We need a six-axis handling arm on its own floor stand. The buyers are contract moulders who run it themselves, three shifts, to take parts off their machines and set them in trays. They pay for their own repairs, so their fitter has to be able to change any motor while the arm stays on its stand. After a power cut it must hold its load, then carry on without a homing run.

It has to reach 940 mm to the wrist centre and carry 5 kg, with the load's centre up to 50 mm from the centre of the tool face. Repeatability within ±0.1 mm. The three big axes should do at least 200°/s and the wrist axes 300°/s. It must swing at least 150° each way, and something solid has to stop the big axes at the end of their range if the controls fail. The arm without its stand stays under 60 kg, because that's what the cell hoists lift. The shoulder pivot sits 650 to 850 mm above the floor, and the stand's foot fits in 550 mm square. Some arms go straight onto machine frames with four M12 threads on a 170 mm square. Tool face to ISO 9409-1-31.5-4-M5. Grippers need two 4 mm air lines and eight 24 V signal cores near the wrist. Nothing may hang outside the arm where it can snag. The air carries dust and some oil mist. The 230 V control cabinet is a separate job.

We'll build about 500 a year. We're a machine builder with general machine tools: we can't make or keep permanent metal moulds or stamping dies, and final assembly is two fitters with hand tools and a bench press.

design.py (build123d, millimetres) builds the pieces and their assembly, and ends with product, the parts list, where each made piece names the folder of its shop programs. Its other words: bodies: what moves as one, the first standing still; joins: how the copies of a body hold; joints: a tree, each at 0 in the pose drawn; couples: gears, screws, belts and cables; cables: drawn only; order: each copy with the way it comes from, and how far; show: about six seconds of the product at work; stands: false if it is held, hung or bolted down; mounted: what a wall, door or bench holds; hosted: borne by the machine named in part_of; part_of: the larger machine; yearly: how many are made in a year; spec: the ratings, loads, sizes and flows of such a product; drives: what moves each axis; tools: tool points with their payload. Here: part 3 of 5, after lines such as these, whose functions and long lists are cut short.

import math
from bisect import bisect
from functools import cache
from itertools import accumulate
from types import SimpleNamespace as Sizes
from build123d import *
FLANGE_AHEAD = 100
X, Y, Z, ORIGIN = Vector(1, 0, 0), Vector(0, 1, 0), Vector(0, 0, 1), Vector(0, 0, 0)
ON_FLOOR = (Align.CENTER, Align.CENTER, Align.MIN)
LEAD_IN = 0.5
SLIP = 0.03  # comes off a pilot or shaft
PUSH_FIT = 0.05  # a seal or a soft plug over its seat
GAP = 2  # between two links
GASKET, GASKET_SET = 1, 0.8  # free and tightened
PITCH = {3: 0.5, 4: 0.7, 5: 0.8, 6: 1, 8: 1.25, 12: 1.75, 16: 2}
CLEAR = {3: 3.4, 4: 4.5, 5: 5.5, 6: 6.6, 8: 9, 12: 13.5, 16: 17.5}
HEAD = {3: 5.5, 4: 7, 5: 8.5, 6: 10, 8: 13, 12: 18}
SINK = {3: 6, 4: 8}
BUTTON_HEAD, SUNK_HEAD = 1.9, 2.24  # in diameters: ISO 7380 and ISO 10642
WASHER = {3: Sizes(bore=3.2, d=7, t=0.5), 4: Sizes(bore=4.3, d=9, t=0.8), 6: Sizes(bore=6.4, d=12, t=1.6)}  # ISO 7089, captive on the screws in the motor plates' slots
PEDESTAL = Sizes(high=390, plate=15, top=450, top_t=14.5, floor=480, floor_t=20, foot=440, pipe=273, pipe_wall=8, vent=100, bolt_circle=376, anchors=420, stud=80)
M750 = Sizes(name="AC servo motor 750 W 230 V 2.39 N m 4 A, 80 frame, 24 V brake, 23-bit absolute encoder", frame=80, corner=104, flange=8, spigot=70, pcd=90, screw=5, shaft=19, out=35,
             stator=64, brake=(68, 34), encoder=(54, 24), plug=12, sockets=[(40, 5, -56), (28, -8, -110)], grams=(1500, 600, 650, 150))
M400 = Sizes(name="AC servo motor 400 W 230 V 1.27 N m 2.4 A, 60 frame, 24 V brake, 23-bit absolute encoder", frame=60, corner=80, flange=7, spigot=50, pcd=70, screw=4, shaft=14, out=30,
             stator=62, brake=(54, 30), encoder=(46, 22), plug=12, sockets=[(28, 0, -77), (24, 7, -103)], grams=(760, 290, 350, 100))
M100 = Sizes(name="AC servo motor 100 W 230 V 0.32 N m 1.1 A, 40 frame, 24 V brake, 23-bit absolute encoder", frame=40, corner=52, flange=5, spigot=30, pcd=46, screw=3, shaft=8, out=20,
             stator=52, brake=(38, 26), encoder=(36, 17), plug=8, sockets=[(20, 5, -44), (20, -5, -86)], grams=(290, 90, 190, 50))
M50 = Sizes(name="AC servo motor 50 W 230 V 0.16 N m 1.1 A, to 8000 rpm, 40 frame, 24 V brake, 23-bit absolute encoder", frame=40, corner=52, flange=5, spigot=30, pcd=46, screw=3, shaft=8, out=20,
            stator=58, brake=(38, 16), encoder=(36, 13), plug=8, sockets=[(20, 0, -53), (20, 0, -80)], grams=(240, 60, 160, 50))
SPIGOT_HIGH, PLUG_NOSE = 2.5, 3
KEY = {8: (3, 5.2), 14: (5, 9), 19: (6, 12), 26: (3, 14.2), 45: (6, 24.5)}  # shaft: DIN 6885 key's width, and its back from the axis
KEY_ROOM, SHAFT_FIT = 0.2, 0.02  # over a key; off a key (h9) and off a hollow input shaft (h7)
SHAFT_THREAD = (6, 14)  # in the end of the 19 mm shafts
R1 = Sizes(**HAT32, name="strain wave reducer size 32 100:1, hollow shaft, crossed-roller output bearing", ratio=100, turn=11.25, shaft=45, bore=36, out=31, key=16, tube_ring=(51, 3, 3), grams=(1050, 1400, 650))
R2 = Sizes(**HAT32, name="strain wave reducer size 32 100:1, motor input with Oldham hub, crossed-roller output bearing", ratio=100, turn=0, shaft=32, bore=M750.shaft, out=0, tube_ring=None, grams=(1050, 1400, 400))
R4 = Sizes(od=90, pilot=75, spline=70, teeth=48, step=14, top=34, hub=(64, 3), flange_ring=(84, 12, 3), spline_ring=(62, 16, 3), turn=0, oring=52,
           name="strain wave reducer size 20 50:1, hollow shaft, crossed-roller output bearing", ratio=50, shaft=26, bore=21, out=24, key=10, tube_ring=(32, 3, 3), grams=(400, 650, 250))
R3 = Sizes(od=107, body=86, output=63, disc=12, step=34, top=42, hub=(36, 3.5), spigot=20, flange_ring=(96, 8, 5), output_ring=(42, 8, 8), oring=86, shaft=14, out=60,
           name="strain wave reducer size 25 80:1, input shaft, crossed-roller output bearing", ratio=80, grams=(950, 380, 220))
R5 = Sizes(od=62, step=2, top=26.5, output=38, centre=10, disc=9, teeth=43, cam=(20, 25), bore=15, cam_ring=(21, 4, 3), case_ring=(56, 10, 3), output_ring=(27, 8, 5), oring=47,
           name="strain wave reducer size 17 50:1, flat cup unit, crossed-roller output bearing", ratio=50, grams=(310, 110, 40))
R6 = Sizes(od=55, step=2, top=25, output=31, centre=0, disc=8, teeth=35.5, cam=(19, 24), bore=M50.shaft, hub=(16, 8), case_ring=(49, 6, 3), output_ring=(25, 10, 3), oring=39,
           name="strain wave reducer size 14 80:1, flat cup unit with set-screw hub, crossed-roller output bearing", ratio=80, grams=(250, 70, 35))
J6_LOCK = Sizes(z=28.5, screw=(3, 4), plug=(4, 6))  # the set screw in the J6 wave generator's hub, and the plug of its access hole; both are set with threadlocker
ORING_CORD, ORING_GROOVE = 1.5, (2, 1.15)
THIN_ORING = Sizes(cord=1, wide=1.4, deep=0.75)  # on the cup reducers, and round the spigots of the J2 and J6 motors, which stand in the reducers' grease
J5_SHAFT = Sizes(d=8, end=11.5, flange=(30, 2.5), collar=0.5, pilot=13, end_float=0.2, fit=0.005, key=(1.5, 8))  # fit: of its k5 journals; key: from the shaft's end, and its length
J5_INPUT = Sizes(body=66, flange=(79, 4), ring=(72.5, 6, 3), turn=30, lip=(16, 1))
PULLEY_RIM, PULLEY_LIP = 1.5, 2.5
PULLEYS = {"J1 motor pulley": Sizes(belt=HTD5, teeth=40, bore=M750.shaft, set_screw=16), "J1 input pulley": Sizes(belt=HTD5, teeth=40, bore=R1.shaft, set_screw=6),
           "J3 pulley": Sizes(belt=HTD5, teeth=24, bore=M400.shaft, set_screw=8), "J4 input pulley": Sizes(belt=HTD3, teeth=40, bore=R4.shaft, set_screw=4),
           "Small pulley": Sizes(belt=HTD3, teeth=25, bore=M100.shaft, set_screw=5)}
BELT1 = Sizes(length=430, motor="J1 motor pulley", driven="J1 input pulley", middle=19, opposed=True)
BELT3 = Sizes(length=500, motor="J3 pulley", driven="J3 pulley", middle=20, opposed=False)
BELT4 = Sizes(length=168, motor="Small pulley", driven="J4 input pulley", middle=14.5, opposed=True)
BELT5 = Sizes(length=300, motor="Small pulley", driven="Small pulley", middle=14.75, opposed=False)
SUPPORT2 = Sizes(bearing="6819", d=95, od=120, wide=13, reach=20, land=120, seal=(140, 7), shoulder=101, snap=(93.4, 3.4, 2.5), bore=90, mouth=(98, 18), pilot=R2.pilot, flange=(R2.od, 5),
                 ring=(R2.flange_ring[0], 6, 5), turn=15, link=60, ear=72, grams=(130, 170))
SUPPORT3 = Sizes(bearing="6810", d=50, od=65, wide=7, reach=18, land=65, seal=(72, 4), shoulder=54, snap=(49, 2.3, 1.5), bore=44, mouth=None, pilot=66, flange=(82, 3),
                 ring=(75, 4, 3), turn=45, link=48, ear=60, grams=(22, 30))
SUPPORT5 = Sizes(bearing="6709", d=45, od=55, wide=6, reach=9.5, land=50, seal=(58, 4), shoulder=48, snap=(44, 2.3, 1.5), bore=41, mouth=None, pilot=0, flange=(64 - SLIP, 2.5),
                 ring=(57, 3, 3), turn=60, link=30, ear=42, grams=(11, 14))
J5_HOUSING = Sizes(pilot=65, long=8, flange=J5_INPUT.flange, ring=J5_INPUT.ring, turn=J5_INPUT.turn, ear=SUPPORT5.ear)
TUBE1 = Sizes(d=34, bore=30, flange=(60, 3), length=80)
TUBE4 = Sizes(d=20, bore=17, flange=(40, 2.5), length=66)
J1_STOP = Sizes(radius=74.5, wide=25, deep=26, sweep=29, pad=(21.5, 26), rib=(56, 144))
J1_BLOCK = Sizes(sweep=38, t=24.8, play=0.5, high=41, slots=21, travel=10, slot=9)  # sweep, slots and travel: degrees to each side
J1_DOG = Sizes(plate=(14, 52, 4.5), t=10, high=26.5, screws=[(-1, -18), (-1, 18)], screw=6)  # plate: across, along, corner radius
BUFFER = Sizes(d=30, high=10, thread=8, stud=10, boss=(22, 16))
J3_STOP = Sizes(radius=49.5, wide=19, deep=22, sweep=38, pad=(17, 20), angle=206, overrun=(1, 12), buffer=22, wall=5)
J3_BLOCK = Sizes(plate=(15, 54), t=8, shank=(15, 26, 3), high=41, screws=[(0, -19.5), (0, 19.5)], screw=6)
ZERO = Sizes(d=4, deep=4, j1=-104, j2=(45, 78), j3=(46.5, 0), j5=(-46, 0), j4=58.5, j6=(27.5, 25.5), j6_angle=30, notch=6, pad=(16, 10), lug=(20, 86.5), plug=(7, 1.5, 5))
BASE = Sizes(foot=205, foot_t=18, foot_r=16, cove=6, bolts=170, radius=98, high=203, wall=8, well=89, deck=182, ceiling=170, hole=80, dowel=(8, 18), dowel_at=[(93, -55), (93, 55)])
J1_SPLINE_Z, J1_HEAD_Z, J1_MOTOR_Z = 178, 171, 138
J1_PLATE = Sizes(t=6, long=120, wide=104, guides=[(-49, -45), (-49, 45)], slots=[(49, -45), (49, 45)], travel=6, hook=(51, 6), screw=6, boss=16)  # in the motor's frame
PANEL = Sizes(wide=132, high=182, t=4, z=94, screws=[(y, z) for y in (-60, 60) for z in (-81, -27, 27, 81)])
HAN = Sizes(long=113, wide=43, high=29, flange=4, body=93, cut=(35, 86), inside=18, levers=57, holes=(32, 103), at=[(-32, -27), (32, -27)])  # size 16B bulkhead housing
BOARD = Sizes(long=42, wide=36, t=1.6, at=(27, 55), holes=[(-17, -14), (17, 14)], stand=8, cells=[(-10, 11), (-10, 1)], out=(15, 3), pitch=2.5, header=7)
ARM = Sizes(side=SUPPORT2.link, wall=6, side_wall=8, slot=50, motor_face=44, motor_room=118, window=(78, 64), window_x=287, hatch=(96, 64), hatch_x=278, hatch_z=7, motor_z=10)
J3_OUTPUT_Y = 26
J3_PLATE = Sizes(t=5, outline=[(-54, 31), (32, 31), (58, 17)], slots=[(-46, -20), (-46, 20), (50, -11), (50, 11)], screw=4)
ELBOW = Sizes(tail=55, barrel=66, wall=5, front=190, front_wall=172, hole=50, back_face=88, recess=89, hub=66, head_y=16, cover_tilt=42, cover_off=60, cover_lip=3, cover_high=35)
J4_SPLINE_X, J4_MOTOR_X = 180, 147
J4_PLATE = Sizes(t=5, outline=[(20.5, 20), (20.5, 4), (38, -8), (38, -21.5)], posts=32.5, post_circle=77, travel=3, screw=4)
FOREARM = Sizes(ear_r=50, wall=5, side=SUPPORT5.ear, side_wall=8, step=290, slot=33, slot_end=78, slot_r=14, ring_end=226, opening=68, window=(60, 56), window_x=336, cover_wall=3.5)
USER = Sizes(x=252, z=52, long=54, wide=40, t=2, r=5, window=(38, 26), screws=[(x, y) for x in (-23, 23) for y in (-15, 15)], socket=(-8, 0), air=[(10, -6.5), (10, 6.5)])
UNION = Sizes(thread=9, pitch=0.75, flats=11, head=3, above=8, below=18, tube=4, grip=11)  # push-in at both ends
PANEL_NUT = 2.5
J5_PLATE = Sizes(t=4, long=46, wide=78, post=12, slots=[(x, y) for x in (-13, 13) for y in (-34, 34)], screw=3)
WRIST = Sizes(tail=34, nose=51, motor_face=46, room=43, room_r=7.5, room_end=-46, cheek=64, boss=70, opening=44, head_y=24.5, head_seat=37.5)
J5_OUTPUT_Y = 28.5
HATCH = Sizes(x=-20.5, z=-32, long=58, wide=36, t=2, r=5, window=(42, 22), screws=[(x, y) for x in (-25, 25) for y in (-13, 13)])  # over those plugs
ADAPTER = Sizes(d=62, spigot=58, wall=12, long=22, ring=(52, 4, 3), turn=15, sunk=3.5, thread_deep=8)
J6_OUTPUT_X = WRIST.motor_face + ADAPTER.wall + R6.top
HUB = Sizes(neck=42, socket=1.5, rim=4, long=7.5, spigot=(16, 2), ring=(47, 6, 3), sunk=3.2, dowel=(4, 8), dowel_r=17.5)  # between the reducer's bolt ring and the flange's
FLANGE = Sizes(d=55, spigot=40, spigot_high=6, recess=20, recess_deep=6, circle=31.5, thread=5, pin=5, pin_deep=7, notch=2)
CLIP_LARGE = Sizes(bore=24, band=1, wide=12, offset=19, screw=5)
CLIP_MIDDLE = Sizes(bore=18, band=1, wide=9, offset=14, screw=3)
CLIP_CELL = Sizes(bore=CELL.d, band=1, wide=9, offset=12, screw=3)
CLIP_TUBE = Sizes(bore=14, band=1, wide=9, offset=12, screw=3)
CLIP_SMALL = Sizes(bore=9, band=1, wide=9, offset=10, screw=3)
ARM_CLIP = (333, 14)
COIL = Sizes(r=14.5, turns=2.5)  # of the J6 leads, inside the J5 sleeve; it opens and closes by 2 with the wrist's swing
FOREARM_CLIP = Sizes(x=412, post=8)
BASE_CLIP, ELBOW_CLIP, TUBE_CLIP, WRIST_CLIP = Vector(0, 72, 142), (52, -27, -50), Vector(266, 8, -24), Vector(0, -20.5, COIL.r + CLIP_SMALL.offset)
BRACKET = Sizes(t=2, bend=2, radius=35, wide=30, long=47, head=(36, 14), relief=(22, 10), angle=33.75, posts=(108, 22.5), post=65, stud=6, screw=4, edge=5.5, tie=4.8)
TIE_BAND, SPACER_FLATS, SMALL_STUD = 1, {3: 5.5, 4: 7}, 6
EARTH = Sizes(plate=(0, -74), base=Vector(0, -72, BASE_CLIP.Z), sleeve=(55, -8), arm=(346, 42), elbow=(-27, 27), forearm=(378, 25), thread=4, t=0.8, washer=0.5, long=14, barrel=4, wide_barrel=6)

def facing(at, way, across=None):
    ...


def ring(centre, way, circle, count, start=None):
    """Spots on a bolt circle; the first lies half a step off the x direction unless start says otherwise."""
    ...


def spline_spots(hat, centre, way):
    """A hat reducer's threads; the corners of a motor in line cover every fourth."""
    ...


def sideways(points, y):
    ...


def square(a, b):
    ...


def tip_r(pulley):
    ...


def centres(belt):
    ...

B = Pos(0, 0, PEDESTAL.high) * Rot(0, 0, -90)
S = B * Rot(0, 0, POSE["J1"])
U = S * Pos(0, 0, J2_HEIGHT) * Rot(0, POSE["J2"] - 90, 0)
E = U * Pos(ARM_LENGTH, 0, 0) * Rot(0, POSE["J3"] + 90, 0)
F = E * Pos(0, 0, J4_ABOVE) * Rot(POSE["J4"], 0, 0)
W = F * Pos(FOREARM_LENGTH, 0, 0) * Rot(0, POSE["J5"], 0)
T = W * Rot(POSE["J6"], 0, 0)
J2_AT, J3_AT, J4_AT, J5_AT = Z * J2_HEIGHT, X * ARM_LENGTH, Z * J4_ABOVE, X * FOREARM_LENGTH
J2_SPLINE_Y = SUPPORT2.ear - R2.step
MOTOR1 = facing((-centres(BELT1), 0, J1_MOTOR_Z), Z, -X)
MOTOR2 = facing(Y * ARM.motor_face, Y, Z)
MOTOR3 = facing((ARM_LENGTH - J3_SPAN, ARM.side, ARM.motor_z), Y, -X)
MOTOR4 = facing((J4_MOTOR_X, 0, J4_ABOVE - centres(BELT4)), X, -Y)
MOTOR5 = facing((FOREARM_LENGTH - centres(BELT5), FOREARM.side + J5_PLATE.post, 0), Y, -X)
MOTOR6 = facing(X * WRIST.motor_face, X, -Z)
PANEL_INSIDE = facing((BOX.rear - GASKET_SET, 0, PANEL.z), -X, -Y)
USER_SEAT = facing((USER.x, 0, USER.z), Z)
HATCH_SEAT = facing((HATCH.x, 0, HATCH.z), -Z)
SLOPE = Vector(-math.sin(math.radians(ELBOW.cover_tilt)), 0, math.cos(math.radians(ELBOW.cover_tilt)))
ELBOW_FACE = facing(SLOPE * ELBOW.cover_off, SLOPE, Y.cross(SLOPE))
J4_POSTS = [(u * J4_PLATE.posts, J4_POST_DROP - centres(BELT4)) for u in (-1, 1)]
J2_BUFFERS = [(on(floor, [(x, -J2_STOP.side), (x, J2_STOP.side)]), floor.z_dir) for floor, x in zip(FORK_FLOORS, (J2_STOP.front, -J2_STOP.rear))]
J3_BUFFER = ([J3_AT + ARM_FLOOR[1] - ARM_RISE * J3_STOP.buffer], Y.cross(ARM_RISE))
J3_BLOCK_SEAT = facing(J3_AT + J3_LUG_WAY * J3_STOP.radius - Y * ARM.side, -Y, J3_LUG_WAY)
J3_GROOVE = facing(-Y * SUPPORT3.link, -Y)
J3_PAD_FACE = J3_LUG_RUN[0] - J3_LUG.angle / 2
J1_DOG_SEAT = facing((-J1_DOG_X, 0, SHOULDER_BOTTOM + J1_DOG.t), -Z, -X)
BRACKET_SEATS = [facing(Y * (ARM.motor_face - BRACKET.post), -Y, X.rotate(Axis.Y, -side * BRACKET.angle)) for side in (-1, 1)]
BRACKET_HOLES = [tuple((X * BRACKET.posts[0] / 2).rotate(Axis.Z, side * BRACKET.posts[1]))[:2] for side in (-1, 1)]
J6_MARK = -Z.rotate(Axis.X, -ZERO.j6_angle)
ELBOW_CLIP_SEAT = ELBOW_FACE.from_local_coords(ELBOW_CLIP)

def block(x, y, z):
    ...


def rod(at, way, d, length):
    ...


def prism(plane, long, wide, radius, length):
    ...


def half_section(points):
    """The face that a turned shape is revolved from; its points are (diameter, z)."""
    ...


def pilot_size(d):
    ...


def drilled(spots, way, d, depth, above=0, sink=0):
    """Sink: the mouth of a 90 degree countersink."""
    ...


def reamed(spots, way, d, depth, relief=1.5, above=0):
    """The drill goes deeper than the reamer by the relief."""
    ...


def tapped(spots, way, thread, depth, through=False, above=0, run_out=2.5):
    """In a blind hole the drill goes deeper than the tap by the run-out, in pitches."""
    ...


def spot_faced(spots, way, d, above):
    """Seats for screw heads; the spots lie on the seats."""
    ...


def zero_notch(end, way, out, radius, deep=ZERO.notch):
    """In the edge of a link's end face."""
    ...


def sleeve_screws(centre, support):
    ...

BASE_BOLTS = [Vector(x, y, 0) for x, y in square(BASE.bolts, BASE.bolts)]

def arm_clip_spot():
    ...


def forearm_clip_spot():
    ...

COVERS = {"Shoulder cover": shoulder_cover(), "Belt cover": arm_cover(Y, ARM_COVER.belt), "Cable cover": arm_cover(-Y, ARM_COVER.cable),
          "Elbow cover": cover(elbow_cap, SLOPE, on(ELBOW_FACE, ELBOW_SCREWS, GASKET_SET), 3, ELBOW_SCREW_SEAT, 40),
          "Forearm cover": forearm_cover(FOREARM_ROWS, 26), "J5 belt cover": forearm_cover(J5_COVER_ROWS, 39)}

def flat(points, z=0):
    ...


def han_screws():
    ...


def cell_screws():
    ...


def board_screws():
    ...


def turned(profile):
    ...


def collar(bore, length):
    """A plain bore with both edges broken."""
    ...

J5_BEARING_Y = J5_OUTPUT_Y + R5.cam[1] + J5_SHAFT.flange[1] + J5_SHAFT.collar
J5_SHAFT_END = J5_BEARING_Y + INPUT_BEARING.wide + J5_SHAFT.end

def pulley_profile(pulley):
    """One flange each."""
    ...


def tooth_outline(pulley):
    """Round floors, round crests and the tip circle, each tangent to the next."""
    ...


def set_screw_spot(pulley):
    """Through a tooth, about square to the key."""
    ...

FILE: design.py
def make_pulley(name):
    pulley = PULLEYS[name]
    belt, profile, (key, back), (way, middle) = pulley.belt, pulley_profile(pulley), KEY[pulley.bore], set_screw_spot(pulley)
    with BuildPart() as wheel:
        with BuildSketch():
            Circle(profile.outside[0][0] / 2)
        extrude(amount=PULLEY_RIM)
        with BuildSketch(Plane.XY.offset(PULLEY_RIM)):
            add(tooth_outline(pulley))
        extrude(amount=belt.wide)
        revolve(half_section([(0, 0), *profile.inside, (0, PULLEY_RIM + belt.wide)]), Axis.Z, mode=Mode.SUBTRACT)
        add(block((0, back + KEY_ROOM), (-key / 2, key / 2), (0, PULLEY_RIM + belt.wide)), mode=Mode.SUBTRACT)
        tapped([middle + way * tip_r(pulley)], way, belt.screw, tip_r(pulley) - pulley.bore / 2 + 1, through=True)
    return wheel.part


def make_j1_motor_pulley():
    return make_pulley("J1 motor pulley")


def make_j1_input_pulley():
    return make_pulley("J1 input pulley")


def make_j3_pulley():
    return make_pulley("J3 pulley")


def make_j4_input_pulley():
    return make_pulley("J4 input pulley")


def make_small_pulley():
    return make_pulley("Small pulley")


def adapter_profile():
    """Its spigot seats on the floor of the wrist's nose. The motor's spigot and the reducer's case centre in bores that are cut together."""
    spigot, ring_d, step, c = pilot_size(ADAPTER.spigot), M50.spigot + 2 * THIN_ORING.wide, WRIST.nose - WRIST.motor_face + 0.2, LEAD_IN
    return Sizes(outside=[(spigot - 2 * c, 0), (spigot, c), (spigot, step), (ADAPTER.d, step), (ADAPTER.d, ADAPTER.long - 1), (ADAPTER.d - 2, ADAPTER.long)],
                 inside=[(ring_d, 0), (ring_d, THIN_ORING.deep), (M50.spigot, THIN_ORING.deep), (M50.spigot, ADAPTER.wall), (R6.od, ADAPTER.wall), *collar(R6.od, ADAPTER.long)[2:]])


ACCESS_SPOT = Vector(0, -ADAPTER.d / 2, ADAPTER.wall + R6.top - J6_LOCK.z)


def make_j6_adapter():
    floor, (plug, plug_long) = Z * ADAPTER.wall, J6_LOCK.plug
    heads = ring(floor - Z * ADAPTER.sunk, Z, *ADAPTER.ring[:2], ADAPTER.turn)
    with BuildPart() as adapter:
        revolve(turned(adapter_profile()), Axis.Z)
        spot_faced(heads, Z, SINK[ADAPTER.ring[2]], ADAPTER.long - heads[0].Z)
        drilled(heads, Z, CLEAR[ADAPTER.ring[2]], ADAPTER.wall - ADAPTER.sunk)
        tapped(ring(floor, Z, *R6.case_ring[:2], 0), Z, R6.case_ring[2], ADAPTER.thread_deep, above=1)
        zero_notch(Z * ADAPTER.long, Z, Vector(J6_MARK.Y, J6_MARK.Z), ZERO.j6[0])
        tapped(ring(ORIGIN, -Z, M50.pcd, 4), -Z, M50.screw, ADAPTER.thread_deep)
        drilled([ACCESS_SPOT], -Y, plug - PITCH[plug], (ADAPTER.d - M50.spigot) / 2 + 1)
        tapped([ACCESS_SPOT], -Y, plug, plug_long + 3)
    return adapter.part


def hub_profile():
    (spigot, high), c = HUB.spigot, LEAD_IN
    spigot, rim, length = pilot_size(spigot), HUB.long - HUB.rim, HUB.long + high
    return Sizes(outside=[(HUB.neck - 2 * c, 0), (HUB.neck, c), (HUB.neck, rim), (FLANGE.d - 2 * c, rim), (FLANGE.d, rim + c), (FLANGE.d, HUB.long), (spigot, HUB.long), (spigot, length - c), (spigot - 2 * c, length)],
                 inside=[(R6.output + 2 * c, 0), (R6.output, c), (R6.output, HUB.socket), (0, HUB.socket), (0, length)])


def make_flange_hub():
    face, thread = Z * HUB.long, R6.output_ring[2]
    heads = ring(face - Z * HUB.sunk, Z, *R6.output_ring[:2])
    with BuildPart() as hub:
        revolve(turned(hub_profile()), Axis.Z)
        spot_faced(heads, Z, SINK[thread], HUB.sunk)
        drilled(heads, Z, CLEAR[thread], HUB.long - HUB.sunk - HUB.socket)
        tapped(ring(face, Z, *HUB.ring[:2], 0), Z, HUB.ring[2], HUB.rim, through=True)
        reamed([face - X * HUB.dowel_r], Z, HUB.dowel[0], HUB.dowel[1] / 2, relief=1)
    return hub.part


FLANGE_LENGTH = FLANGE_AHEAD - J6_OUTPUT_X + HUB.socket - HUB.long
FLANGE_SCREWS = ring(Z * (FLANGE_LENGTH - FLANGE.spigot_high - HUB.sunk), Z, *HUB.ring[:2], 0)


def flange_profile():
    c, body_end, floor = LEAD_IN, FLANGE_LENGTH - FLANGE.spigot_high, FLANGE_LENGTH - FLANGE.recess_deep
    spigot, socket, deep = FLANGE.spigot - 0.02, HUB.spigot[0], HUB.spigot[1] + c
    return Sizes(outside=[(FLANGE.d - 2 * c, 0), (FLANGE.d, c), (FLANGE.d, body_end - 0.3), (FLANGE.d - 0.6, body_end), (spigot, body_end), (spigot, FLANGE_LENGTH - c), (spigot - 2 * c, FLANGE_LENGTH)],
                 inside=[(socket + 2 * c, 0), (socket, c), (socket, deep), (0, deep), (0, floor), (FLANGE.recess, floor), *collar(FLANGE.recess, FLANGE_LENGTH)[2:]])


def make_tool_flange():
    with BuildPart() as flange:
        revolve(turned(flange_profile()), Axis.Z)
        spot_faced(FLANGE_SCREWS, Z, SINK[HUB.ring[2]], HUB.sunk)
        drilled(FLANGE_SCREWS, Z, CLEAR[HUB.ring[2]], FLANGE_SCREWS[0].Z)
        reamed([-X * HUB.dowel_r], -Z, HUB.dowel[0], HUB.dowel[1] / 2 + 0.5, relief=0)
        tapped(ring(Z * FLANGE_LENGTH, Z, FLANGE.circle, 4), Z, FLANGE.thread, FLANGE_LENGTH, through=True)
        reamed([Vector(FLANGE.circle / 2, 0, FLANGE_LENGTH)], Z, FLANGE.pin, FLANGE.pin_deep)
        zero_notch(Z * (FLANGE_LENGTH - FLANGE.spigot_high), Z, Vector(J6_MARK.Z, -J6_MARK.Y), ZERO.j6[1], FLANGE.notch)
    return flange.part


# ================================================================ bought parts
def spun(points):
    with BuildPart() as part:
        revolve(half_section(points), Axis.Z)
    return part.part


def annulus(bore, d, low, high):
    return spun([(bore, low), (d, low), (d, high), (bore, high)])


def key_on(shaft, low, high, room=0):
    """A key, or with room over it the keyway that takes it."""
    wide, back = KEY[shaft]
    half = (wide if room else wide - SHAFT_FIT) / 2
    return block((0, back + room), (-half, half), (low, high))


def nose(plug, at):
    """The keyed nose of a plug, and its socket."""
    return rod(at, -X, 0.7 * plug, PLUG_NOSE) - block((at[0] - PLUG_NOSE, at[0]), (at[1] + 0.25 * plug, at[1] + plug), (at[2] - plug, at[2] + plug))


def motor_part(motor, part, low, high, bore):
    """Opens a motor's part for the shaft, and gives it the sockets that lie on it."""
    with BuildPart() as piece:
        add(part)
        for x, y, z in motor.sockets:
            if low < z < high:
                add(block((x - 8, x), (y - motor.plug / 2, y + motor.plug / 2), (z - motor.plug / 2, z + motor.plug / 2)))
                add(nose(motor.plug, (x, y, z)), mode=Mode.SUBTRACT)
        add(spun(bore), mode=Mode.SUBTRACT)
    return piece.part


def make_stator(motor):
    screws, journal, gap = ring(ORIGIN, Z, motor.pcd, 4), motor.shaft + 0.06, motor.frame / 2 + 1
    with BuildPart() as case:
        with BuildSketch() as face:
            Rectangle(motor.frame, motor.frame)
            Circle(motor.corner / 2, mode=Mode.INTERSECT)
            with Locations(screws):
                Circle(CLEAR[motor.screw] / 2, mode=Mode.SUBTRACT)
        extrude(amount=-motor.flange)
        with BuildSketch():
            add(face.sketch)
            with PolarLocations(motor.pcd / 2 + 4, 4, 45):
                SlotCenterToCenter(8, HEAD[motor.screw] + 1.5, mode=Mode.SUBTRACT)
        extrude(amount=-motor.stator)
        Cylinder(motor.spigot / 2 - SLIP / 2, SPIGOT_HIGH, align=ON_FLOOR)
    rear, front = 4 - motor.stator, -motor.flange - 2
    return motor_part(motor, case.part, -motor.stator, 0, [(0, -motor.stator), (journal, -motor.stator), (journal, rear), (gap, rear), (gap, front), (journal, front), (journal, SPIGOT_HIGH), (0, SPIGOT_HIGH)])


def make_rotor(motor):
    tail, rear, front, magnets = -motor.stator - motor.brake[1] - 6, 4.1 - motor.stator, -motor.flange - 2.1, motor.frame / 2
    with BuildPart() as rotor:
        revolve(half_section([(0, tail), (motor.shaft, tail), (motor.shaft, rear), (magnets, rear), (magnets, front), (motor.shaft, front), (motor.shaft, motor.out - LEAD_IN), (motor.shaft - 2 * LEAD_IN, motor.out), (0, motor.out)]), Axis.Z)
        add(key_on(motor.shaft, 0.35 * motor.out, motor.out - 1))
        if motor is M750:
            add(rod(Z * motor.out, -Z, *SHAFT_THREAD), mode=Mode.SUBTRACT)
    return rotor.part


def make_brake(motor):
    (d, long), top = motor.brake, -motor.stator
    return motor_part(motor, rod(Z * top, -Z, d, long), top - long, top, [(0, top), (motor.shaft + 1, top), (motor.shaft + 1, top - long), (0, top - long)])


def make_encoder(motor):
    (d, long), top = motor.encoder, -motor.stator - motor.brake[1]
    cap = spun([(0, top), (d, top), (d, top - long + 2), (d - 4, top - long), (0, top - long)])
    return motor_part(motor, cap, top - long, top, [(0, top), (motor.shaft + 1, top), (motor.shaft + 1, top - 7), (0, top - 7)])


def make_plug(size):
    with BuildPart() as plug:
        Box(size, size, size, align=(Align.MIN, Align.CENTER, Align.CENTER))
        chamfer(plug.edges().filter_by(Axis.X), 1)
        add(nose(size, (0, 0, 0)))
    return plug.part


def oring_groove(reducer, z):
    wide, deep = ORING_GROOVE
    return annulus(reducer.oring + ORING_CORD - wide, reducer.oring + ORING_CORD + wide, z, z + deep)


def thin_groove(bore, z):
    return annulus(bore, bore + 2 * THIN_ORING.wide, z, z + THIN_ORING.deep)


def holes(spots, way, d, depth):
    return [rod(s, -way, d, depth) for s in spots]


def threads(spots, way, d, depth, male=False):
    return [{"male": male, "d": d, "pitch": PITCH[d], "from": tuple(s), "to": tuple(s - way * depth)} for s in spots]


SPLINE_THREAD, TUBE_THREAD, WEB = 11, 6.5, 4


def make_circular_spline(hat):
    """With the inner ring of the crossed-roller bearing, and the cover that bears a hollow input shaft."""
    race, d, journal, hub = hat.top - WEB - 0.1, pilot_size(hat.spline), hat.shaft + 0.06, hat.teeth - 8
    with BuildPart() as spline:
        cover = [(hat.teeth, 0.8), (hub, 0.8), (hub, 1.9), (journal, 1.9), (journal, -6), (hub, -6), (hub, 0)] if hat.out else [(hat.teeth, 0)]
        revolve(half_section([*cover, (d - 1, 0), (d, 0.5), (d, race - 10), (d + 5, race - 7), (d, race - 4), (d, race), (hat.teeth, race)]), Axis.Z)
        add([oring_groove(hat, 0), *holes(ring(ORIGIN, -Z, *hat.spline_ring[:2], hat.turn), -Z, hat.spline_ring[2], SPLINE_THREAD)], mode=Mode.SUBTRACT)
    return spline.part


def make_hat_flexspline(hat):
    """With the outer ring of the bearing and the end cover."""
    race, d, (hub, high), web = hat.top - WEB - 0.1, pilot_size(hat.spline) + 0.06, hat.hub, hat.top - WEB
    with BuildPart() as flange:
        revolve(half_section([(d, hat.step - 3), (pilot_size(hat.pilot), hat.step - 3), (pilot_size(hat.pilot), hat.step), (pilot_size(hat.od), hat.step), (pilot_size(hat.od), hat.top - 0.5), (hat.od - 1, hat.top), (hub, hat.top),
                              (hub, hat.top + high), (hat.shaft + 0.06, hat.top + high), (hat.shaft + 0.06, web), (hat.teeth - 1.1, web), (hat.teeth - 1.1, 1), (hat.teeth - 0.1, 1), (hat.teeth - 0.1, web),
                              (d, web), (d, race - 4), (d + 5, race - 7), (d, race - 10)]), Axis.Z)
        add(holes(ring(Z * hat.top, Z, *hat.flange_ring[:2]), Z, CLEAR[hat.flange_ring[2]], hat.top - hat.step), mode=Mode.SUBTRACT)
        if hat.tube_ring:
            add(holes(ring(Z * (hat.top + high), Z, *hat.tube_ring[:2]), Z, 3, TUBE_THREAD), mode=Mode.SUBTRACT)
    return flange.part


def make_hat_generator(hat):
    cam, end, low = hat.teeth - 1.2, hat.top - WEB - 0.1, min(-hat.out, 0) if hat.out else 2
    neck = hat.top - 1
    with BuildPart() as generator:
        if hat.out:
            revolve(half_section([(hat.bore, low), (hat.shaft - SHAFT_FIT, low), (hat.shaft - SHAFT_FIT, 2), (cam, 2), (cam, 12), (hat.shaft + 4, 12), (hat.shaft + 4, end), (hat.shaft, end), (hat.shaft, neck), (hat.bore, neck)]), Axis.Z)
            add(key_on(hat.shaft, low + 1, low + 1 + hat.key) - rod(Z * low, Z, hat.bore + 1, hat.key + 2))
        else:
            floor, hole = ARM.motor_face + M750.out - J2_SPLINE_Y, CLEAR[SHAFT_THREAD[0]]
            revolve(half_section([(hat.bore, low), (cam, low), (cam, 12), (hat.shaft + 4, 12), (hat.shaft + 4, end), (hat.shaft, end), (hat.shaft, neck), (hole, neck), (hole, floor), (hat.bore, floor)]), Axis.Z)
            add(key_on(hat.bore, low, floor, KEY_ROOM), mode=Mode.SUBTRACT)
    return generator.part


def roller_race(cup, play):
    """The outline of a cup reducer's output bearing, from its output face."""
    d, middle = cup.output + play, (2 + cup.disc) / 2
    return [(d, middle - 2), (d + 4, middle), (d, middle + 2)]


def make_cup_housing(cup):
    (hub, high), room, bore, body_d = cup.hub, cup.output + 0.06, cup.shaft + 0.06, pilot_size(cup.body)
    with BuildPart() as housing:
        revolve(half_section([(room, 2), *roller_race(cup, 0.06), (room, cup.top - 3), (bore, cup.top - 3), (bore, cup.top + high), (hub, cup.top + high), (hub, cup.top),
                              (cup.od - 1, cup.top), (cup.od, cup.top - 0.5), (cup.od, cup.step), (body_d, cup.step), (body_d, 2.5), (cup.body - 1, 2)]), Axis.Z)
        add([thin_groove(body_d, cup.step), *holes(ring(Z * cup.top, Z, *cup.flange_ring[:2]), Z, CLEAR[cup.flange_ring[2]], cup.top - cup.step)], mode=Mode.SUBTRACT)
    return housing.part


def make_cup_flexspline(cup):
    """The thin cup with its output flange."""
    d, spigot, top = pilot_size(cup.output), pilot_size(cup.spigot), cup.top - 3.1
    with BuildPart() as output:
        revolve(half_section([(0, -3), (spigot - 1, -3), (spigot, -2.5), (spigot, 0), (d, 0), *roller_race(cup, -SLIP), (d, top), (d - 1, top), (d - 1, cup.disc), (0, cup.disc)]), Axis.Z)
        add(holes(ring(ORIGIN, -Z, *cup.output_ring[:2]), -Z, cup.output_ring[2], cup.disc - 1), mode=Mode.SUBTRACT)
    return output.part


def make_cup_generator(cup):
    cam, top = cup.output - 1.1, cup.top - 3.1
    with BuildPart() as generator:
        revolve(half_section([(0, cup.disc + 0.1), (cup.shaft, cup.disc + 0.1), (cup.shaft, top - 12), (cam, top - 12), (cam, top), (cup.shaft, top), (cup.shaft, cup.out - LEAD_IN), (cup.shaft - 1, cup.out), (0, cup.out)]), Axis.Z)
        add(key_on(cup.shaft, cup.top + cup.hub[1] + 1, cup.out - 1))
    return generator.part


def case_spots(flat_cup):
    """The seats of a flat reducer's case screws, on its output side."""
    return ring(Z * flat_cup.step, -Z, *flat_cup.case_ring[:2], 0)


def make_flat_case(cup):
    """The circular spline, with the outer ring of the crossed-roller bearing."""
    d, race, teeth, c = pilot_size(cup.od), cup.output + 0.06, cup.teeth + 0.06, 0.3
    with BuildPart() as case:
        revolve(half_section([(race, cup.step), *roller_race(cup, 0.06), (race, cup.disc), (teeth, cup.disc), (teeth, cup.top), (d - 2 * c, cup.top), (d, cup.top - c), (d, cup.step + c), (d - 2 * c, cup.step)]), Axis.Z)
        add([thin_groove(cup.oring, cup.top - THIN_ORING.deep), *holes(case_spots(cup), -Z, CLEAR[cup.case_ring[2]], cup.top)], mode=Mode.SUBTRACT)
    return case.part


def make_flat_flexspline(cup):
    d, floor, lip = pilot_size(cup.output), cup.disc + 0.1, cup.cam[1]
    with BuildPart() as output:
        revolve(half_section([(cup.centre, 0), (d, 0), *roller_race(cup, -SLIP), (d, floor), (cup.teeth, floor), (cup.teeth, lip), (cup.teeth - 1, lip), (cup.teeth - 1, floor + 1), (cup.centre, floor + 1)]), Axis.Z)
        add(holes(ring(ORIGIN, -Z, *cup.output_ring[:2]), -Z, cup.output_ring[2], cup.disc - 1), mode=Mode.SUBTRACT)
    return output.part


def make_j5_generator():
    circle, count, thread = R5.cam_ring
    with BuildPart() as generator:
        add(annulus(R5.bore, R5.teeth - 1.1, *R5.cam))
        add(holes(ring(Z * R5.cam[1], Z, circle, count), Z, thread, R5.cam[1] - R5.cam[0]), mode=Mode.SUBTRACT)
    return generator.part


def make_j6_generator():
    """A set screw in its hub holds it along the motor's shaft."""
    (hub, long), cam, (low, high) = R6.hub, R6.teeth - 1.1, R6.cam
    with BuildPart() as generator:
        revolve(half_section([(R6.bore, low), (cam, low), (cam, high), (hub, high), (hub, high + long), (R6.bore, high + long)]), Axis.Z)
        add([key_on(R6.bore, low, high + long, KEY_ROOM), rod(Z * J6_LOCK.z, -Y, J6_LOCK.screw[0], hub)], mode=Mode.SUBTRACT)
    return generator.part


def make_belt(belt):
    """The motor's pulley is at the origin and the driven one along +x. Teeth are drawn on the free spans."""
    small, large = PULLEYS[belt.motor], PULLEYS[belt.driven]
    kind, span, a, b = small.belt, centres(belt), tip_r(small), tip_r(large)
    normal = Vector((a - b) / span, math.sqrt(1 - ((a - b) / span) ** 2))

    def loop(grow):
        ends = [Vector(x, 0) + Vector(normal.X, side * normal.Y) * (r + grow) for x, r, side in ((0, a, 1), (span, b, 1), (span, b, -1), (0, a, -1))]
        return Face(Wire([Edge.make_line(*ends[:2]), Edge.make_three_point_arc(ends[1], (span + b + grow, 0), ends[2]), Edge.make_line(*ends[2:]), Edge.make_three_point_arc(ends[3], (-a - grow, 0), ends[0])]))

    start, run = normal * (a + 0.2), Vector(span, 0) + normal * (b - a)
    free = range(math.ceil(2.5 * kind.pitch), int(run.length - 2.5 * kind.pitch), kind.pitch)
    teeth = [start + run.normalized() * s for s in free]
    with BuildPart() as band:
        with BuildSketch():
            with Locations([(t.X, side * t.Y) for t in teeth for side in (1, -1)]):
                Circle(kind.groove / 2)
            add(loop(kind.back) - loop(0))
        extrude(amount=kind.belt / 2, both=True)
    return band.part


def bearing_ring(support, outer):
    middle, half = (support.d + support.od) / 2, support.wide / 2
    rib = middle - (0 if outer else 0.06)
    side = support.od if outer else support.d
    edge = side + (-0.6 if outer else 0.6)
    return spun([(side, 0.3), (edge, 0), (rib, 0), (rib, half - 1), (rib + 2, half), (rib, half + 1), (rib, support.wide), (edge, support.wide), (side, support.wide - 0.3)])


def make_snap_ring(support):
    """Of flat wire, without lugs."""
    groove, deep, t = support.snap
    return annulus(groove, groove + 2 * deep, 0, t) - block((0, groove), (-deep, deep), (0, t))


def make_shaft_seal(support):
    d, od, wide = support.land, support.seal[0] + PUSH_FIT, support.seal[1]
    return spun([(od, 0), (od, wide), (od - 2, wide), (od - 2, 1), (d + 3.5, 1), (d + 2, wide - 0.5), (d, wide - 1), (d + 2, 0)])


def make_buffer():
    """Seats on z = 0, with its stud below."""
    with BuildPart() as buffer:
        Cylinder(BUFFER.d / 2, BUFFER.high, align=ON_FLOOR)
        fillet(buffer.edges().sort_by(Axis.Z)[-1], 1.5)
        add(rod(ORIGIN, -Z, BUFFER.thread, BUFFER.stud))
    return buffer.part


def make_zero_plug():
    (head, high, long), d = ZERO.plug, ZERO.d + PUSH_FIT
    return spun([(0, -long), (d - 1, -long), (d, 0.5 - long), (d, 0), (head, 0), (head, high), (0, high)])


def make_face_seal(seal):
    """Lies against the outer wall of its groove."""
    d, wide = 2 * seal.radius, seal.wide
    bore, lip = d - wide + 1, GAP + 0.5
    return spun([(bore, -seal.deep), (d + wide, -seal.deep), (d + wide, 0), (d + 1, 0.4), (d + wide + 1, lip), (d + 1.5, lip), (bore, 0)])


def make_oring(bore, cord=ORING_CORD):
    with BuildPart() as oring:
        Torus((bore + cord) / 2, cord / 2)
    return oring.part


@cache
def socket_screw(kind, d, length):
    """A cap, button head or countersunk screw."""
    button = BUTTON_HEAD * d
    head, key = {"ISO4762": ([(d, 0), (HEAD[d], 0), (HEAD[d], 0.9 * d), (0.9 * HEAD[d], d)], (0.41, 0.55)),
                 "ISO7380": ([(d, 0), (button, 0), (button, 0.08 * d), (0.9 * button, 0.22 * d), (0.4 * button, 0.55 * d)], (0.3, 0.4)),
                 "ISO10642": ([(d, (1 - SUNK_HEAD) * d / 2), (SUNK_HEAD * d, 0)], (0.33, 0.4))}[kind]
    top = head[-1][1]
    with BuildPart() as screw:
        revolve(half_section([(0, -length), (0.77 * d, -length), (d, 0.12 * d - length), *head, (0, top)]), Axis.Z)
        with BuildSketch(Plane.XY.offset(top)):
            RegularPolygon(key[0] * d, 6, major_radius=False)
        extrude(amount=-key[1] * d, mode=Mode.SUBTRACT)
    return screw.part


def hexagon(flats, low, high):
    return extrude(Plane.XY.offset(low) * RegularPolygon(flats / 2, 6, major_radius=False), high - low)


def make_pin(d, length):
    return spun([(0, 0), (0.8 * d, 0), (d, 0.1 * d), (d, length - 0.1 * d), (0.8 * d, length), (0, length)])


def make_shoulder_screw(sizes):
    """Its shoulder seats on z = 0, with the thread below."""
    (head, high), neck = sizes.head, sizes.neck
    shank = spun([(0, -sizes.long), (sizes.thread, -sizes.long), (sizes.thread, 0), (sizes.d, 0), (sizes.d, neck), (head, neck), (head, neck + high), (0, neck + high)])
    return shank - hexagon(sizes.d / 2, neck + high - 2.5, neck + high)


def make_set_screw(d, length):
    return spun([(0, -length), (0.77 * d, -length), (d, 0.12 * d - length), (d, 0), (0, 0)]) - hexagon(d / 2, -0.45 * d, 0)


def make_pulley_screw(name):
    return make_set_screw(PULLEYS[name].belt.screw, PULLEYS[name].set_screw)


def make_hex_spacer(d, length, stud):
    """Male and female: the stud points down from z = 0."""
    return hexagon(SPACER_FLATS[d], 0, length) + rod(ORIGIN, -Z, d, stud) - rod(Z * length, -Z, d, min(length - 1, 9))


def make_connector():
    with BuildPart() as housing:
        with BuildSketch():
            RectangleRounded(HAN.wide, HAN.long, 3)
            with Locations(square(*HAN.holes)):
                Circle(CLEAR[4] / 2, mode=Mode.SUBTRACT)
        extrude(amount=HAN.flange)
        with BuildSketch():
            RectangleRounded(HAN.wide - 4, HAN.body, 5)
        extrude(amount=HAN.high)
        with BuildSketch(Plane.XY.offset(HAN.high)):
            RectangleRounded(HAN.cut[0] - 3, HAN.cut[1] - 4, 3)
        extrude(amount=-12, mode=Mode.SUBTRACT)
        with BuildSketch(Plane.XY.offset(HAN.high - 12)):
            with GridLocations(7, 9, 4, 8):
                Circle(1.25)
        extrude(amount=9)
        with BuildSketch():
            RectangleRounded(HAN.cut[0] - 1, HAN.cut[1] - 1, 2)
        extrude(amount=-HAN.inside)
        # locking levers on their pivots
        with BuildSketch(Plane.YZ):
            with Locations((-26, 14), (26, 14)):
                Circle(2.5)
        extrude(amount=HAN.levers / 2 - 1, both=True)
        for way in (1, -1):
            with BuildSketch(Plane.YZ.offset(way * (HAN.levers / 2 - 2))):
                for end in (1, -1):
                    Polygon(*[(end * y, z) for y, z in ((18, 12), (30, 8), (44, 26), (44, 44), (34, 44), (24, 30))][::end], align=None)
            extrude(amount=2 * way)
    return housing.part


def make_user_socket():
    return rod(ORIGIN, -Z, 12, 11) + hexagon(15, 0, 3) + annulus(8.5, 12, 3, 11)


def make_panel_nut(flats, d):
    return hexagon(flats, -PANEL_NUT, 0) - rod(ORIGIN, -Z, d, PANEL_NUT)


def make_air_union():
    with BuildPart() as union:
        with BuildSketch():
            RegularPolygon(UNION.flats / 2, 6, major_radius=False)
        extrude(amount=UNION.head)
        add(rod(Z * UNION.above, -Z, UNION.thread, UNION.above + UNION.below))
        add([rod(Z * UNION.above, -Z, UNION.tube, UNION.grip), rod(-Z * UNION.below, Z, UNION.tube, UNION.grip), rod(-Z * UNION.below, Z, 2.5, UNION.above + UNION.below)], mode=Mode.SUBTRACT)
    return union.part


def make_clip(clip):
    """A P-clip lying on z = 0: its screw at the origin, its eye beside it along +y, open along x."""
    outer = clip.bore / 2 + clip.band
    with BuildPart() as band:
        with BuildSketch(Plane.YZ):
            with Locations((clip.offset, outer)):
                Circle(outer)
            Rectangle(clip.offset, 2 * clip.band, align=Align.MIN)
            with Locations((clip.offset, outer)):
                Circle(clip.bore / 2, mode=Mode.SUBTRACT)
        extrude(amount=clip.wide / 2, both=True)
        Cylinder(clip.wide / 2, 2 * clip.band, align=ON_FLOOR)
        add(rod(ORIGIN, Z, CLEAR[clip.screw], 2 * clip.band), mode=Mode.SUBTRACT)
    return band.part


def make_ring_terminal(barrel):
    """Its barrel points along +y."""
    return annulus(CLEAR[EARTH.thread], 8, 0, EARTH.t) + block((-2, 2), (3, EARTH.long), (0, EARTH.t)) + rod((0, 7, barrel / 2 + 0.3), Y, barrel, EARTH.long - 7)


def make_tie(circles, wide):
    """A cable tie drawn tight round circles, which are (centre, radius) and go anticlockwise; its head lies on the last span."""
    def spans(grow):
        for (a, r), (b, s) in zip(circles, circles[1:] + circles[:1]):
            along, lean = (b - a).normalized(), (r - s) / (b - a).length
            out = along * lean + along.cross(Z) * math.sqrt(1 - lean ** 2)
            yield a + out * (r + grow), b + out * (s + grow)

    def loop(ends):
        return Face(Wire([edge for (a, b), (c, _) in zip(ends, ends[1:] + ends[:1]) for edge in (Edge.make_line(a, b), Edge.make_tangent_arc(b, b - a, c))]))

    inner, outer = list(spans(0)), list(spans(TIE_BAND))
    a, b = outer[-1]
    with BuildPart() as tie:
        extrude(loop(outer) - loop(inner), wide / 2, both=True)
        add(prism(facing((a + b) / 2, (b - a).normalized().cross(Z), Z).offset(-TIE_BAND / 2), wide, 4, 0, 3))
    return tie.part


def make_j2_tie(row):
    """Round a bracket's tongue and the row of leads on it, with its head on the motor's side."""
    bed, half, r = BRACKET.radius + BRACKET.t, BRACKET.wide / 2, 0.05
    proud = sorted({0, row.index(max(row)), len(row) - 1})
    leads = [(Vector(bed + row[k] / 2, place_in(row, k)), row[k] / 2 + r) for k in proud]
    return make_tie([(Vector(BRACKET.radius, -half), r), (Vector(bed, -half), r), *leads, (Vector(bed, half), r), (Vector(BRACKET.radius, half), r)], BRACKET.tie)


def place_in(row, k):
    """Of a lead that lies side by side with others, from the middle of their row."""
    return sum(row[:k]) + (row[k] - sum(row)) / 2


# ================================================================ where the drives sit
def seat(frame, at, way, across=None):
    return frame * Location(facing(at, way, across))


FLIP, HALF_TURN = Rot(180, 0, 0), Rot(0, 0, 180)
EARS = (S, S * HALF_TURN)
M1_AT, M2_AT, M3_AT, M4_AT, M5_AT, M6_AT = (frame * Location(plane) for frame, plane in zip((B, U, U, E, F, W), (MOTOR1, MOTOR2, MOTOR3, MOTOR4, MOTOR5, MOTOR6)))
SHAFT_TURN = Rot(0, 0, -90)  # of the J3, J5 and J6 motors, whose set screws then face the driver
# Each reducer as its input side and its output side carry it
R1_IN, R1_OUT = (seat(frame, Z * J1_SPLINE_Z, Z) for frame in (B, S))
R2_IN, R2_OUT = seat(U, Y * J2_SPLINE_Y, Y, Z), seat(S, J2_AT + Y * J2_SPLINE_Y, Y)
R3_IN, R3_OUT = seat(U, J3_AT + Y * J3_OUTPUT_Y, Y), seat(E, Y * J3_OUTPUT_Y, Y)
R4_IN, R4_OUT = seat(E, J4_AT + X * J4_SPLINE_X, X), seat(F, X * J4_SPLINE_X, X)
R5_IN, R5_OUT = seat(F, J5_AT + Y * J5_OUTPUT_Y, Y), seat(W, Y * J5_OUTPUT_Y, Y)
R6_IN, R6_OUT = seat(W, X * J6_OUTPUT_X, -X, -Y), seat(T, X * J6_OUTPUT_X, -X, Z)
J5_INPUT_AT, J5_SHAFT_AT = seat(F, J5_AT + Y * FOREARM.side, Y), seat(F, J5_AT + Y * J5_SHAFT_END, -Y)
INPUT_BEARING_AT, PILOT_BEARING_AT = seat(F, J5_AT + Y * J5_BEARING_Y, Y), R5_IN * Pos(0, 0, J5_SHAFT.end_float)
ADAPTER_AT, HUB_AT = seat(W, X * WRIST.motor_face, X), seat(T, X * (J6_OUTPUT_X - HUB.socket), X, Z)
FLANGE_AT = HUB_AT * Pos(0, 0, HUB.long)
HATCH_AT = W * Location(HATCH_SEAT.offset(GASKET_SET))
BRACKETS = [U * Location(plane) for plane in BRACKET_SEATS]
PANEL_AT = B * Location(PANEL_INSIDE)
USER_AT = F * Location(USER_SEAT.offset(GASKET_SET))
BOARD_AT = PANEL_AT * Pos(*BOARD.at, -BOARD.stand) * FLIP


def pulley_places(belt, motor_at, input_at):
    """On opposed shafts each pulley is open toward its shaft's end. On the others the reducer's is, and the belt is hooked behind the flange of the motor's."""
    reach = PULLEYS[belt.motor].belt.wide / 2 + PULLEY_RIM
    level = (input_at.inverse() * motor_at * Pos(0, 0, belt.middle)).position.Z
    if belt.opposed:
        return motor_at * Pos(0, 0, belt.middle - reach), input_at * Pos(0, 0, level + reach) * FLIP
    return motor_at * SHAFT_TURN * Pos(0, 0, belt.middle + reach) * FLIP, input_at * Pos(0, 0, level - reach)


def belt_place(belt, motor_at, input_at):
    far = (motor_at.inverse() * input_at).position
    return motor_at * Pos(0, 0, belt.middle) * Rot(0, 0, math.degrees(math.atan2(far.Y, far.X)))


def set_screw_place(name, pulley_at):
    pulley = PULLEYS[name]
    way, middle = set_screw_spot(pulley)
    return seat(pulley_at, middle + way * (pulley.bore / 2 + pulley.set_screw), way, Z)


BELTS = {"J1": (BELT1, M1_AT, R1_IN), "J3": (BELT3, M3_AT, R3_IN), "J4": (BELT4, M4_AT, R4_IN), "J5": (BELT5, M5_AT, R5_IN)}
P1, P3, P4, P5 = (pulley_places(*BELTS[axis]) for axis in ("J1", "J3", "J4", "J5"))


def sleeve_place(frame, centre, support):
    return seat(frame, centre - Y * (support.ear + support.flange[1]), -Y) * FLIP


SLEEVE2_AT, SLEEVE3_AT, J5_HOUSING_AT = sleeve_place(S, J2_AT, SUPPORT2), sleeve_place(U, J3_AT, SUPPORT3), sleeve_place(F, J5_AT, J5_HOUSING)
SLEEVE5_AT = seat(W, Y * (SUPPORT5.flange[1] - SUPPORT5.link), -Y)
BEARING2_AT, BEARING3_AT, BEARING5_AT = (at * Pos(0, 0, s.flange[1] + s.reach) for at, s in ((SLEEVE2_AT, SUPPORT2), (SLEEVE3_AT, SUPPORT3), (SLEEVE5_AT, SUPPORT5)))


def tube_place(reducer_at, reducer, tube):
    return reducer_at * Pos(0, 0, reducer.top + reducer.hub[1] + tube.flange[1]) * FLIP


def oring_place(reducer_at):
    return reducer_at * Pos(0, 0, ORING_GROOVE[1] - ORING_CORD / 2)


def thin_oring_place(face_at):
    """In a groove that lies behind this face, toward its +z."""
    return face_at * Pos(0, 0, THIN_ORING.deep - THIN_ORING.cord / 2)


def stud(link, at, way, toward, barrel=EARTH.barrel):
    """An earth stud on a bare face, and the way that its terminal's barrel points."""
    return Sizes(link=link, plane=facing(at, way, toward.cross(way)), barrel=barrel)


def cover_screws(name):
    sizes = COVERS[name]
    return [s + sizes.way * sizes.seat for s in sizes.spots], sizes.way


SHOULDER_CLIP = sleeve_screws(J2_AT, SUPPORT2)[4] - Y * SUPPORT2.flange[1]
SLEEVE2_SCREWS = [s - Y * SUPPORT2.flange[1] for s in sleeve_screws(J2_AT, SUPPORT2)]
LINKS = {"base": B, "shoulder": S, "upper arm": U, "elbow": E, "forearm": F, "wrist": W}

STUDS = {"Earth screw": stud("base", PANEL_INSIDE.from_local_coords(EARTH.plate), X, Z),
         "Shoulder earth screw": stud("shoulder", J2_AT + sideways([EARTH.sleeve], -SUPPORT2.ear - SUPPORT2.flange[1])[0], -Y, -Z),
         "Base earth screw": stud("base", EARTH.base, -Z, X),
         "Elbow earth screw": stud("elbow", J4_AT + (ELBOW.front_wall, *EARTH.elbow), -X, Vector(0, -1, -1).normalized()),
         "Forearm earth screw": stud("forearm", sideways([EARTH.forearm], -FOREARM.side)[0], -Y, -X),
         "Arm earth screw": stud("upper arm", sideways([EARTH.arm], -ARM.side)[0], -Y, -X, EARTH.wide_barrel)}
EARTHS = [LINKS[s.link] * Location(s.plane) for s in STUDS.values()]
J1_STOP_AT = B * Pos(0, 0, BASE.deck - J1_STOP.deep)
J1_PADS = [J1_STOP_AT * Rot(0, 0, J1_BLOCK.sweep), J1_STOP_AT * Rot(0, 0, -J1_BLOCK.sweep) * Pos(0, 0, J1_STOP.pad[1]) * FLIP]
J1_DOG_AT = S * Location(J1_DOG_SEAT)
J3_BLOCK_AT = U * Location(J3_BLOCK_SEAT) * Pos(0, 0, J3_BLOCK.t) * FLIP
J3_PAD_AT = E * Location(J3_GROOVE) * Rot(0, 0, J3_PAD_FACE) * Pos(0, 0, J3_STOP.pad[1] - J3_STOP.deep) * FLIP
BUFFERS = [seat(frame, spot, way) for frame, (spots, way) in zip((S, S, U), (*J2_BUFFERS, J3_BUFFER)) for spot in spots]
ZERO_PLUGS = [seat(frame, centre + sideways([spot], -side)[0], -Y) for frame, centre, spot, side in ((U, J3_AT, ZERO.j3, ARM.side), (F, J5_AT, ZERO.j5, FOREARM.side))]
BASE_CLIP_AT, ELBOW_CLIP_AT, TUBE_CLIP_AT = seat(B, BASE_CLIP, -Z), seat(E, ELBOW_CLIP_SEAT, SLOPE, ELBOW_FACE.x_dir), seat(F, TUBE_CLIP, Z, -X)
ARM_CLIP_AT, FOREARM_CLIP_AT, WRIST_CLIP_AT = seat(U, arm_clip_spot(), -Y), seat(F, forearm_clip_spot() - Y * FOREARM_CLIP.post, -Y), seat(W, WRIST_CLIP, -Y, -X)


def screws(link, thread, length, *groups, kind="ISO4762"):
    """Socket screws; a group is a frame, the seats of the heads in it, and the way that the heads point."""
    return Sizes(link=link, kind=kind, thread=thread, length=length, places=[seat(frame, s, way) for frame, spots, way in groups for s in spots])


def motor_screws(link, motor_at, motor, length):
    return screws(link, motor.screw, length, (motor_at, ring(-Z * motor.flange, -Z, motor.pcd, 4), -Z))


def plate_screws(link, motor_at, plate, length, seats, way):
    """Each head stands on a washer, which spans its slot."""
    return screws(link, plate.screw, length, (motor_at, [s + way * WASHER[plate.screw].t for s in seats], way))


def bolt_ring(link, piece_at, circle, z, way, length, start=None, **kind):
    return screws(link, circle[2], length, (piece_at, ring(Z * z, way, *circle[:2], start), way), **kind)


def spline_screws(link, reducer_at, hat, z, length):
    return screws(link, hat.spline_ring[2], length, (reducer_at, spline_spots(hat, Z * z, -Z), -Z))


def clip_screw(link, clip, clip_at, length):
    return screws(link, clip.screw, length, (clip_at, [Z * 2 * clip.band], Z))


def sleeve_ring(link, frame, centre, support, length):
    return screws(link, support.ring[2], length, (frame, [s - Y * support.flange[1] for s in sleeve_screws(centre, support)], -Y))


# Class 12.9 (button and countersunk heads 10.9), set with medium threadlocker, which also seals the threads that go through a wall
SCREWS = {
    "Base bolt": screws("base", 12, 35, (B, [s + Z * (BASE.foot_t + 2.5) for s in BASE_BOLTS], Z)),
    "J1 spline screw": spline_screws("base", R1_IN, R1, J1_HEAD_Z - J1_SPLINE_Z, 16),
    "J1 flange screw": bolt_ring("shoulder", R1_OUT, R1.flange_ring, R1.step, -Z, 35),
    "J1 dog screw": screws("shoulder", J1_DOG.screw, 25, (J1_DOG_AT, flat(J1_DOG.screws, J1_DOG.t), Z)),
    "J1 tube screw": bolt_ring("shoulder", R1_OUT, R1.tube_ring, R1.top + R1.hub[1] + TUBE1.flange[1], Z, 8),
    "J1 motor screw": motor_screws("base", M1_AT, M750, 14),
    "J1 plate screw": plate_screws("base", M1_AT, J1_PLATE, 18, flat(J1_PLATE.slots), -Z),
    "Base clip screw": clip_screw("base", CLIP_LARGE, BASE_CLIP_AT, 10),
    "Panel screw": screws("base", 4, 10, (PANEL_AT, flat(PANEL.screws, PANEL.t), Z)),
    "Connector screw": screws("base", 4, 8, (PANEL_AT, flat(han_screws(), PANEL.t + HAN.flange), Z)),
    "Cell clip screw": screws("base", 3, 6, (PANEL_AT, flat(cell_screws(), -2 * CLIP_CELL.band), -Z)),
    **{name: screws(s.link, EARTH.thread, 8 if k else 6, (EARTHS[k], [Z * (EARTH.washer + EARTH.t)], Z)) for k, (name, s) in enumerate(STUDS.items())},
    "Board screw": screws("base", 3, 6, (PANEL_AT, flat(board_screws(), -BOARD.stand - BOARD.t), -Z)),
    "J2 flange screw": bolt_ring("shoulder", R2_OUT, R2.flange_ring, R2.top, Z, 35),
    "J2 spline screw": spline_screws("upper arm", R2_IN, R2, ARM.motor_face - J2_SPLINE_Y, 20),
    "J2 generator screw": screws("J2 rotor", SHAFT_THREAD[0], 25, (R2_IN, [Z * (R2.top - 1)], Z)),
    "J2 motor screw": motor_screws("upper arm", M2_AT, M750, 14),
    "J2 bracket screw": screws("upper arm", BRACKET.screw, 8, *((at, flat(BRACKET_HOLES, BRACKET.t), Z) for at in BRACKETS)),
    "J2 sleeve screw": screws("shoulder", 5, 14, (S, [s for s in SLEEVE2_SCREWS if s != SHOULDER_CLIP] + [SHOULDER_CLIP - Y * 2 * CLIP_LARGE.band], -Y)),
    "Shoulder cover screw": screws("shoulder", 4, 14, *((frame, *cover_screws("Shoulder cover")) for frame in EARS)),
    "J3 flange screw": bolt_ring("upper arm", R3_IN, R3.flange_ring, R3.top, Z, 16),
    "J3 output screw": bolt_ring("elbow", R3_OUT, R3.output_ring, ELBOW.head_y - J3_OUTPUT_Y, -Z, 20),
    "J3 motor screw": motor_screws("upper arm", M3_AT, M400, 12),
    "J3 plate screw": plate_screws("upper arm", M3_AT, J3_PLATE, 12, flat(J3_PLATE.slots, J3_PLATE.t), Z),
    "J3 sleeve screw": sleeve_ring("upper arm", U, J3_AT, SUPPORT3, 10),
    "J3 stop screw": screws("upper arm", J3_BLOCK.screw, 18, (J3_BLOCK_AT, flat(J3_BLOCK.screws), -Z)),
    "Arm clip screw": clip_screw("upper arm", CLIP_MIDDLE, ARM_CLIP_AT, 8),
    "Arm cover screw": screws("upper arm", 3, 12, (U, *cover_screws("Belt cover")), (U, *cover_screws("Cable cover"))),
    "J4 spline screw": spline_screws("elbow", R4_IN, R4, ELBOW.front_wall - J4_SPLINE_X, 16),
    "J4 flange screw": bolt_ring("forearm", R4_OUT, R4.flange_ring, R4.step, -Z, 30),
    "J4 tube screw": bolt_ring("forearm", R4_OUT, R4.tube_ring, R4.top + R4.hub[1] + TUBE4.flange[1], Z, 8),
    "J4 motor screw": motor_screws("elbow", M4_AT, M100, 10),
    "J4 plate screw": plate_screws("elbow", M4_AT, J4_PLATE, 10, flat(J4_POSTS), -Z),
    "Elbow clip screw": clip_screw("elbow", CLIP_MIDDLE, ELBOW_CLIP_AT, 8),
    "Elbow cover screw": screws("elbow", 3, 10, (E, *cover_screws("Elbow cover"))),
    "J5 generator screw": bolt_ring("J5 input", R5_IN, R5.cam_ring, R5.cam[1] + J5_SHAFT.flange[1], Z, 8, kind="ISO10642"),
    "J5 case screw": screws("forearm", R5.case_ring[2], 30, (R5_IN, case_spots(R5), -Z)),
    "J5 flange screw": bolt_ring("forearm", J5_INPUT_AT, J5_INPUT.ring, J5_INPUT.flange[1], Z, 12, J5_INPUT.turn),
    "J5 output screw": bolt_ring("wrist", R5_OUT, R5.output_ring, WRIST.head_y - J5_OUTPUT_Y, -Z, 10, kind="ISO7380"),
    "J5 motor screw": motor_screws("forearm", M5_AT, M100, 10),
    "J5 plate screw": plate_screws("forearm", M5_AT, J5_PLATE, 10, flat(J5_PLATE.slots, J5_PLATE.t), Z),
    "J5 sleeve screw": bolt_ring("wrist", SLEEVE5_AT, SUPPORT5.ring, SUPPORT5.flange[1], Z, 8, SUPPORT5.turn),
    "J5 housing screw": sleeve_ring("forearm", F, J5_AT, J5_HOUSING, 12),
    "Forearm clip screw": clip_screw("forearm", CLIP_SMALL, FOREARM_CLIP_AT, 8),
    "Tube clip screw": clip_screw("forearm", CLIP_TUBE, TUBE_CLIP_AT, 8),
    "User plate screw": screws("forearm", 3, 8, (USER_AT, flat(USER.screws, USER.t), Z)),
    "Forearm cover screw": screws("forearm", 3, 14, (F, *cover_screws("J5 belt cover")), (F * FLIP, *cover_screws("Forearm cover"))),
    "Wrist clip screw": clip_screw("wrist", CLIP_SMALL, WRIST_CLIP_AT, 8),
    "Hatch screw": screws("wrist", 3, 8, (HATCH_AT, flat(HATCH.screws, HATCH.t), Z), kind="ISO7380"),
    "J6 adapter screw": bolt_ring("wrist", ADAPTER_AT, ADAPTER.ring, ADAPTER.wall - ADAPTER.sunk, Z, 16, ADAPTER.turn),
    "J6 housing screw": screws("wrist", R6.case_ring[2], 30, (R6_IN, case_spots(R6), -Z)),
    "J6 motor screw": motor_screws("wrist", M6_AT, M50, 12),
    "J6 output screw": bolt_ring("flange", HUB_AT, R6.output_ring, HUB.long - HUB.sunk, Z, 8),
    "Flange screw": screws("flange", HUB.ring[2], 6, (FLANGE_AT, FLANGE_SCREWS, Z)),
}


def screwed(name):
    screw = SCREWS[name]
    return each(socket_screw(screw.kind, screw.thread, screw.length), *screw.places)


def plate_washers(axis):
    screw = SCREWS[f"{axis} plate screw"]
    washer = WASHER[screw.thread]
    return each(annulus(washer.bore, washer.d, 0, washer.t), *(place * Pos(0, 0, -washer.t) for place in screw.places))


def each(piece, *places):
    return [place * piece for place in places]


def plugs(socket, motor, *places):
    return each(make_plug(motor.plug), *(place * Pos(*m.sockets[socket]) for m, place in places))


LARGE_MOTORS, SMALL_MOTORS = [(M750, M1_AT), (M750, M2_AT), (M400, M3_AT)], [(M100, M4_AT), (M100, M5_AT), (M50, M6_AT)]
ANCHORS = [Pos(x, y, PEDESTAL.floor_t) for x, y in square(PEDESTAL.anchors, PEDESTAL.anchors)]

# ================================================================ harness
# Spiral wrap makes each bundle tight in its clips and ties, and is left out
THIN, LANE = 4, 4.3  # most leads, and their spacing
BEND = 27  # of a bundle's middle
LOOP = Sizes(channel=-48, r=60, low=20, drop=(58, -22), bottom=46)  # of the bundle in the base
J2_BOW = [((-20, -105, -5), (0.1, -0.25, 1)), ((17, -107, 22), (1, 0.2, -0.2))]  # of the bundle under the right shoulder cover: place and way
J3_BOW = Sizes(x=405, z=30, bend=28)  # of the bundle under the cable cover, clear of the stop block
J4_LOOP = Sizes(front=120, rear=78, half=30, rise=34, past=3)  # of the bundle in the elbow, over the J4 axis


def world(frame, way):
    return tuple((frame * Pos(way)).position - frame.position)


def via(link, at, way):
    return [link, tuple((LINKS[link] * Pos(at)).position), world(LINKS[link], Vector(way).normalized())]


def bundled(lane, *stations):
    """A lead's way in a bundle: its lane is a radius and an angle about the bundle's middle."""
    radius, angle = lane[0], math.radians(lane[1])
    return [via(link, facing(at, way, across).from_local_coords((radius * math.cos(angle), radius * math.sin(angle))), way) for link, at, way, across in stations]


def untwisted(across, *stations):
    """Gives each station of a bundle the way across it that leaves the bundle without twist."""
    across, last, out = Vector(world(LINKS[stations[0][0]], across)), None, []
    for link, at, way in stations:
        ahead = Vector(world(LINKS[link], Vector(way).normalized()))
        if out:
            across -= (last + ahead) * (across.dot(ahead) / (1 + last.dot(ahead)))
        out.append((link, at, Vector(way), Vector(world(LINKS[link].inverse(), across))))
        last = ahead
    return out


def plugged(link, plane, motor, socket, way):
    """The end of a lead on its plug, which it reaches along this way."""
    return via(link, plane.from_local_coords(Vector(motor.sockets[socket]) + X * motor.plug / 2) - way * motor.plug / 2, way)


INSERT_X = PANEL_INSIDE.origin.X + HAN.inside
J1_TUBE_TOP = J1_SPLINE_Z + R1.top + R1.hub[1] + TUBE1.flange[1]
J4_TUBE_END = J4_SPLINE_X + R4.top + R4.hub[1] + TUBE4.flange[1]
UNDER_FORK = J1_TUBE_TOP + BEND
EYE2 = SHOULDER_CLIP + X * CLIP_LARGE.offset - Y * (CLIP_LARGE.bore / 2 + CLIP_LARGE.band)
EYE1 = BASE_CLIP - Y * CLIP_LARGE.offset - Z * (CLIP_LARGE.bore / 2 + CLIP_LARGE.band)
EYE4 = ELBOW_CLIP_SEAT + Y * CLIP_MIDDLE.offset + SLOPE * (CLIP_MIDDLE.bore / 2 + CLIP_MIDDLE.band)
TUBE_EYE = TUBE_CLIP - Y * CLIP_TUBE.offset + Z * (CLIP_TUBE.bore / 2 + CLIP_TUBE.band)
EYE3 = sideways([ARM_CLIP], -ARM.side - CLIP_MIDDLE.bore / 2 - CLIP_MIDDLE.band)[0]
EYE5 = Vector(FOREARM_CLIP.x, -FOREARM.side - FOREARM_CLIP.post - CLIP_SMALL.bore / 2 - CLIP_SMALL.band, -COIL.r)
EYE6 = Vector(0, WRIST_CLIP.Y - CLIP_SMALL.bore / 2 - CLIP_SMALL.band, COIL.r)


def slack_loop(start, lane):
    """From a connector, past the J1 motor and along the floor: slack enough to lay the connector plate aside."""
    return bundled(lane, *start, ("base", (-90, LOOP.channel, LOOP.low), X, Y), ("base", (0, -LOOP.r, LOOP.low), X, Y))
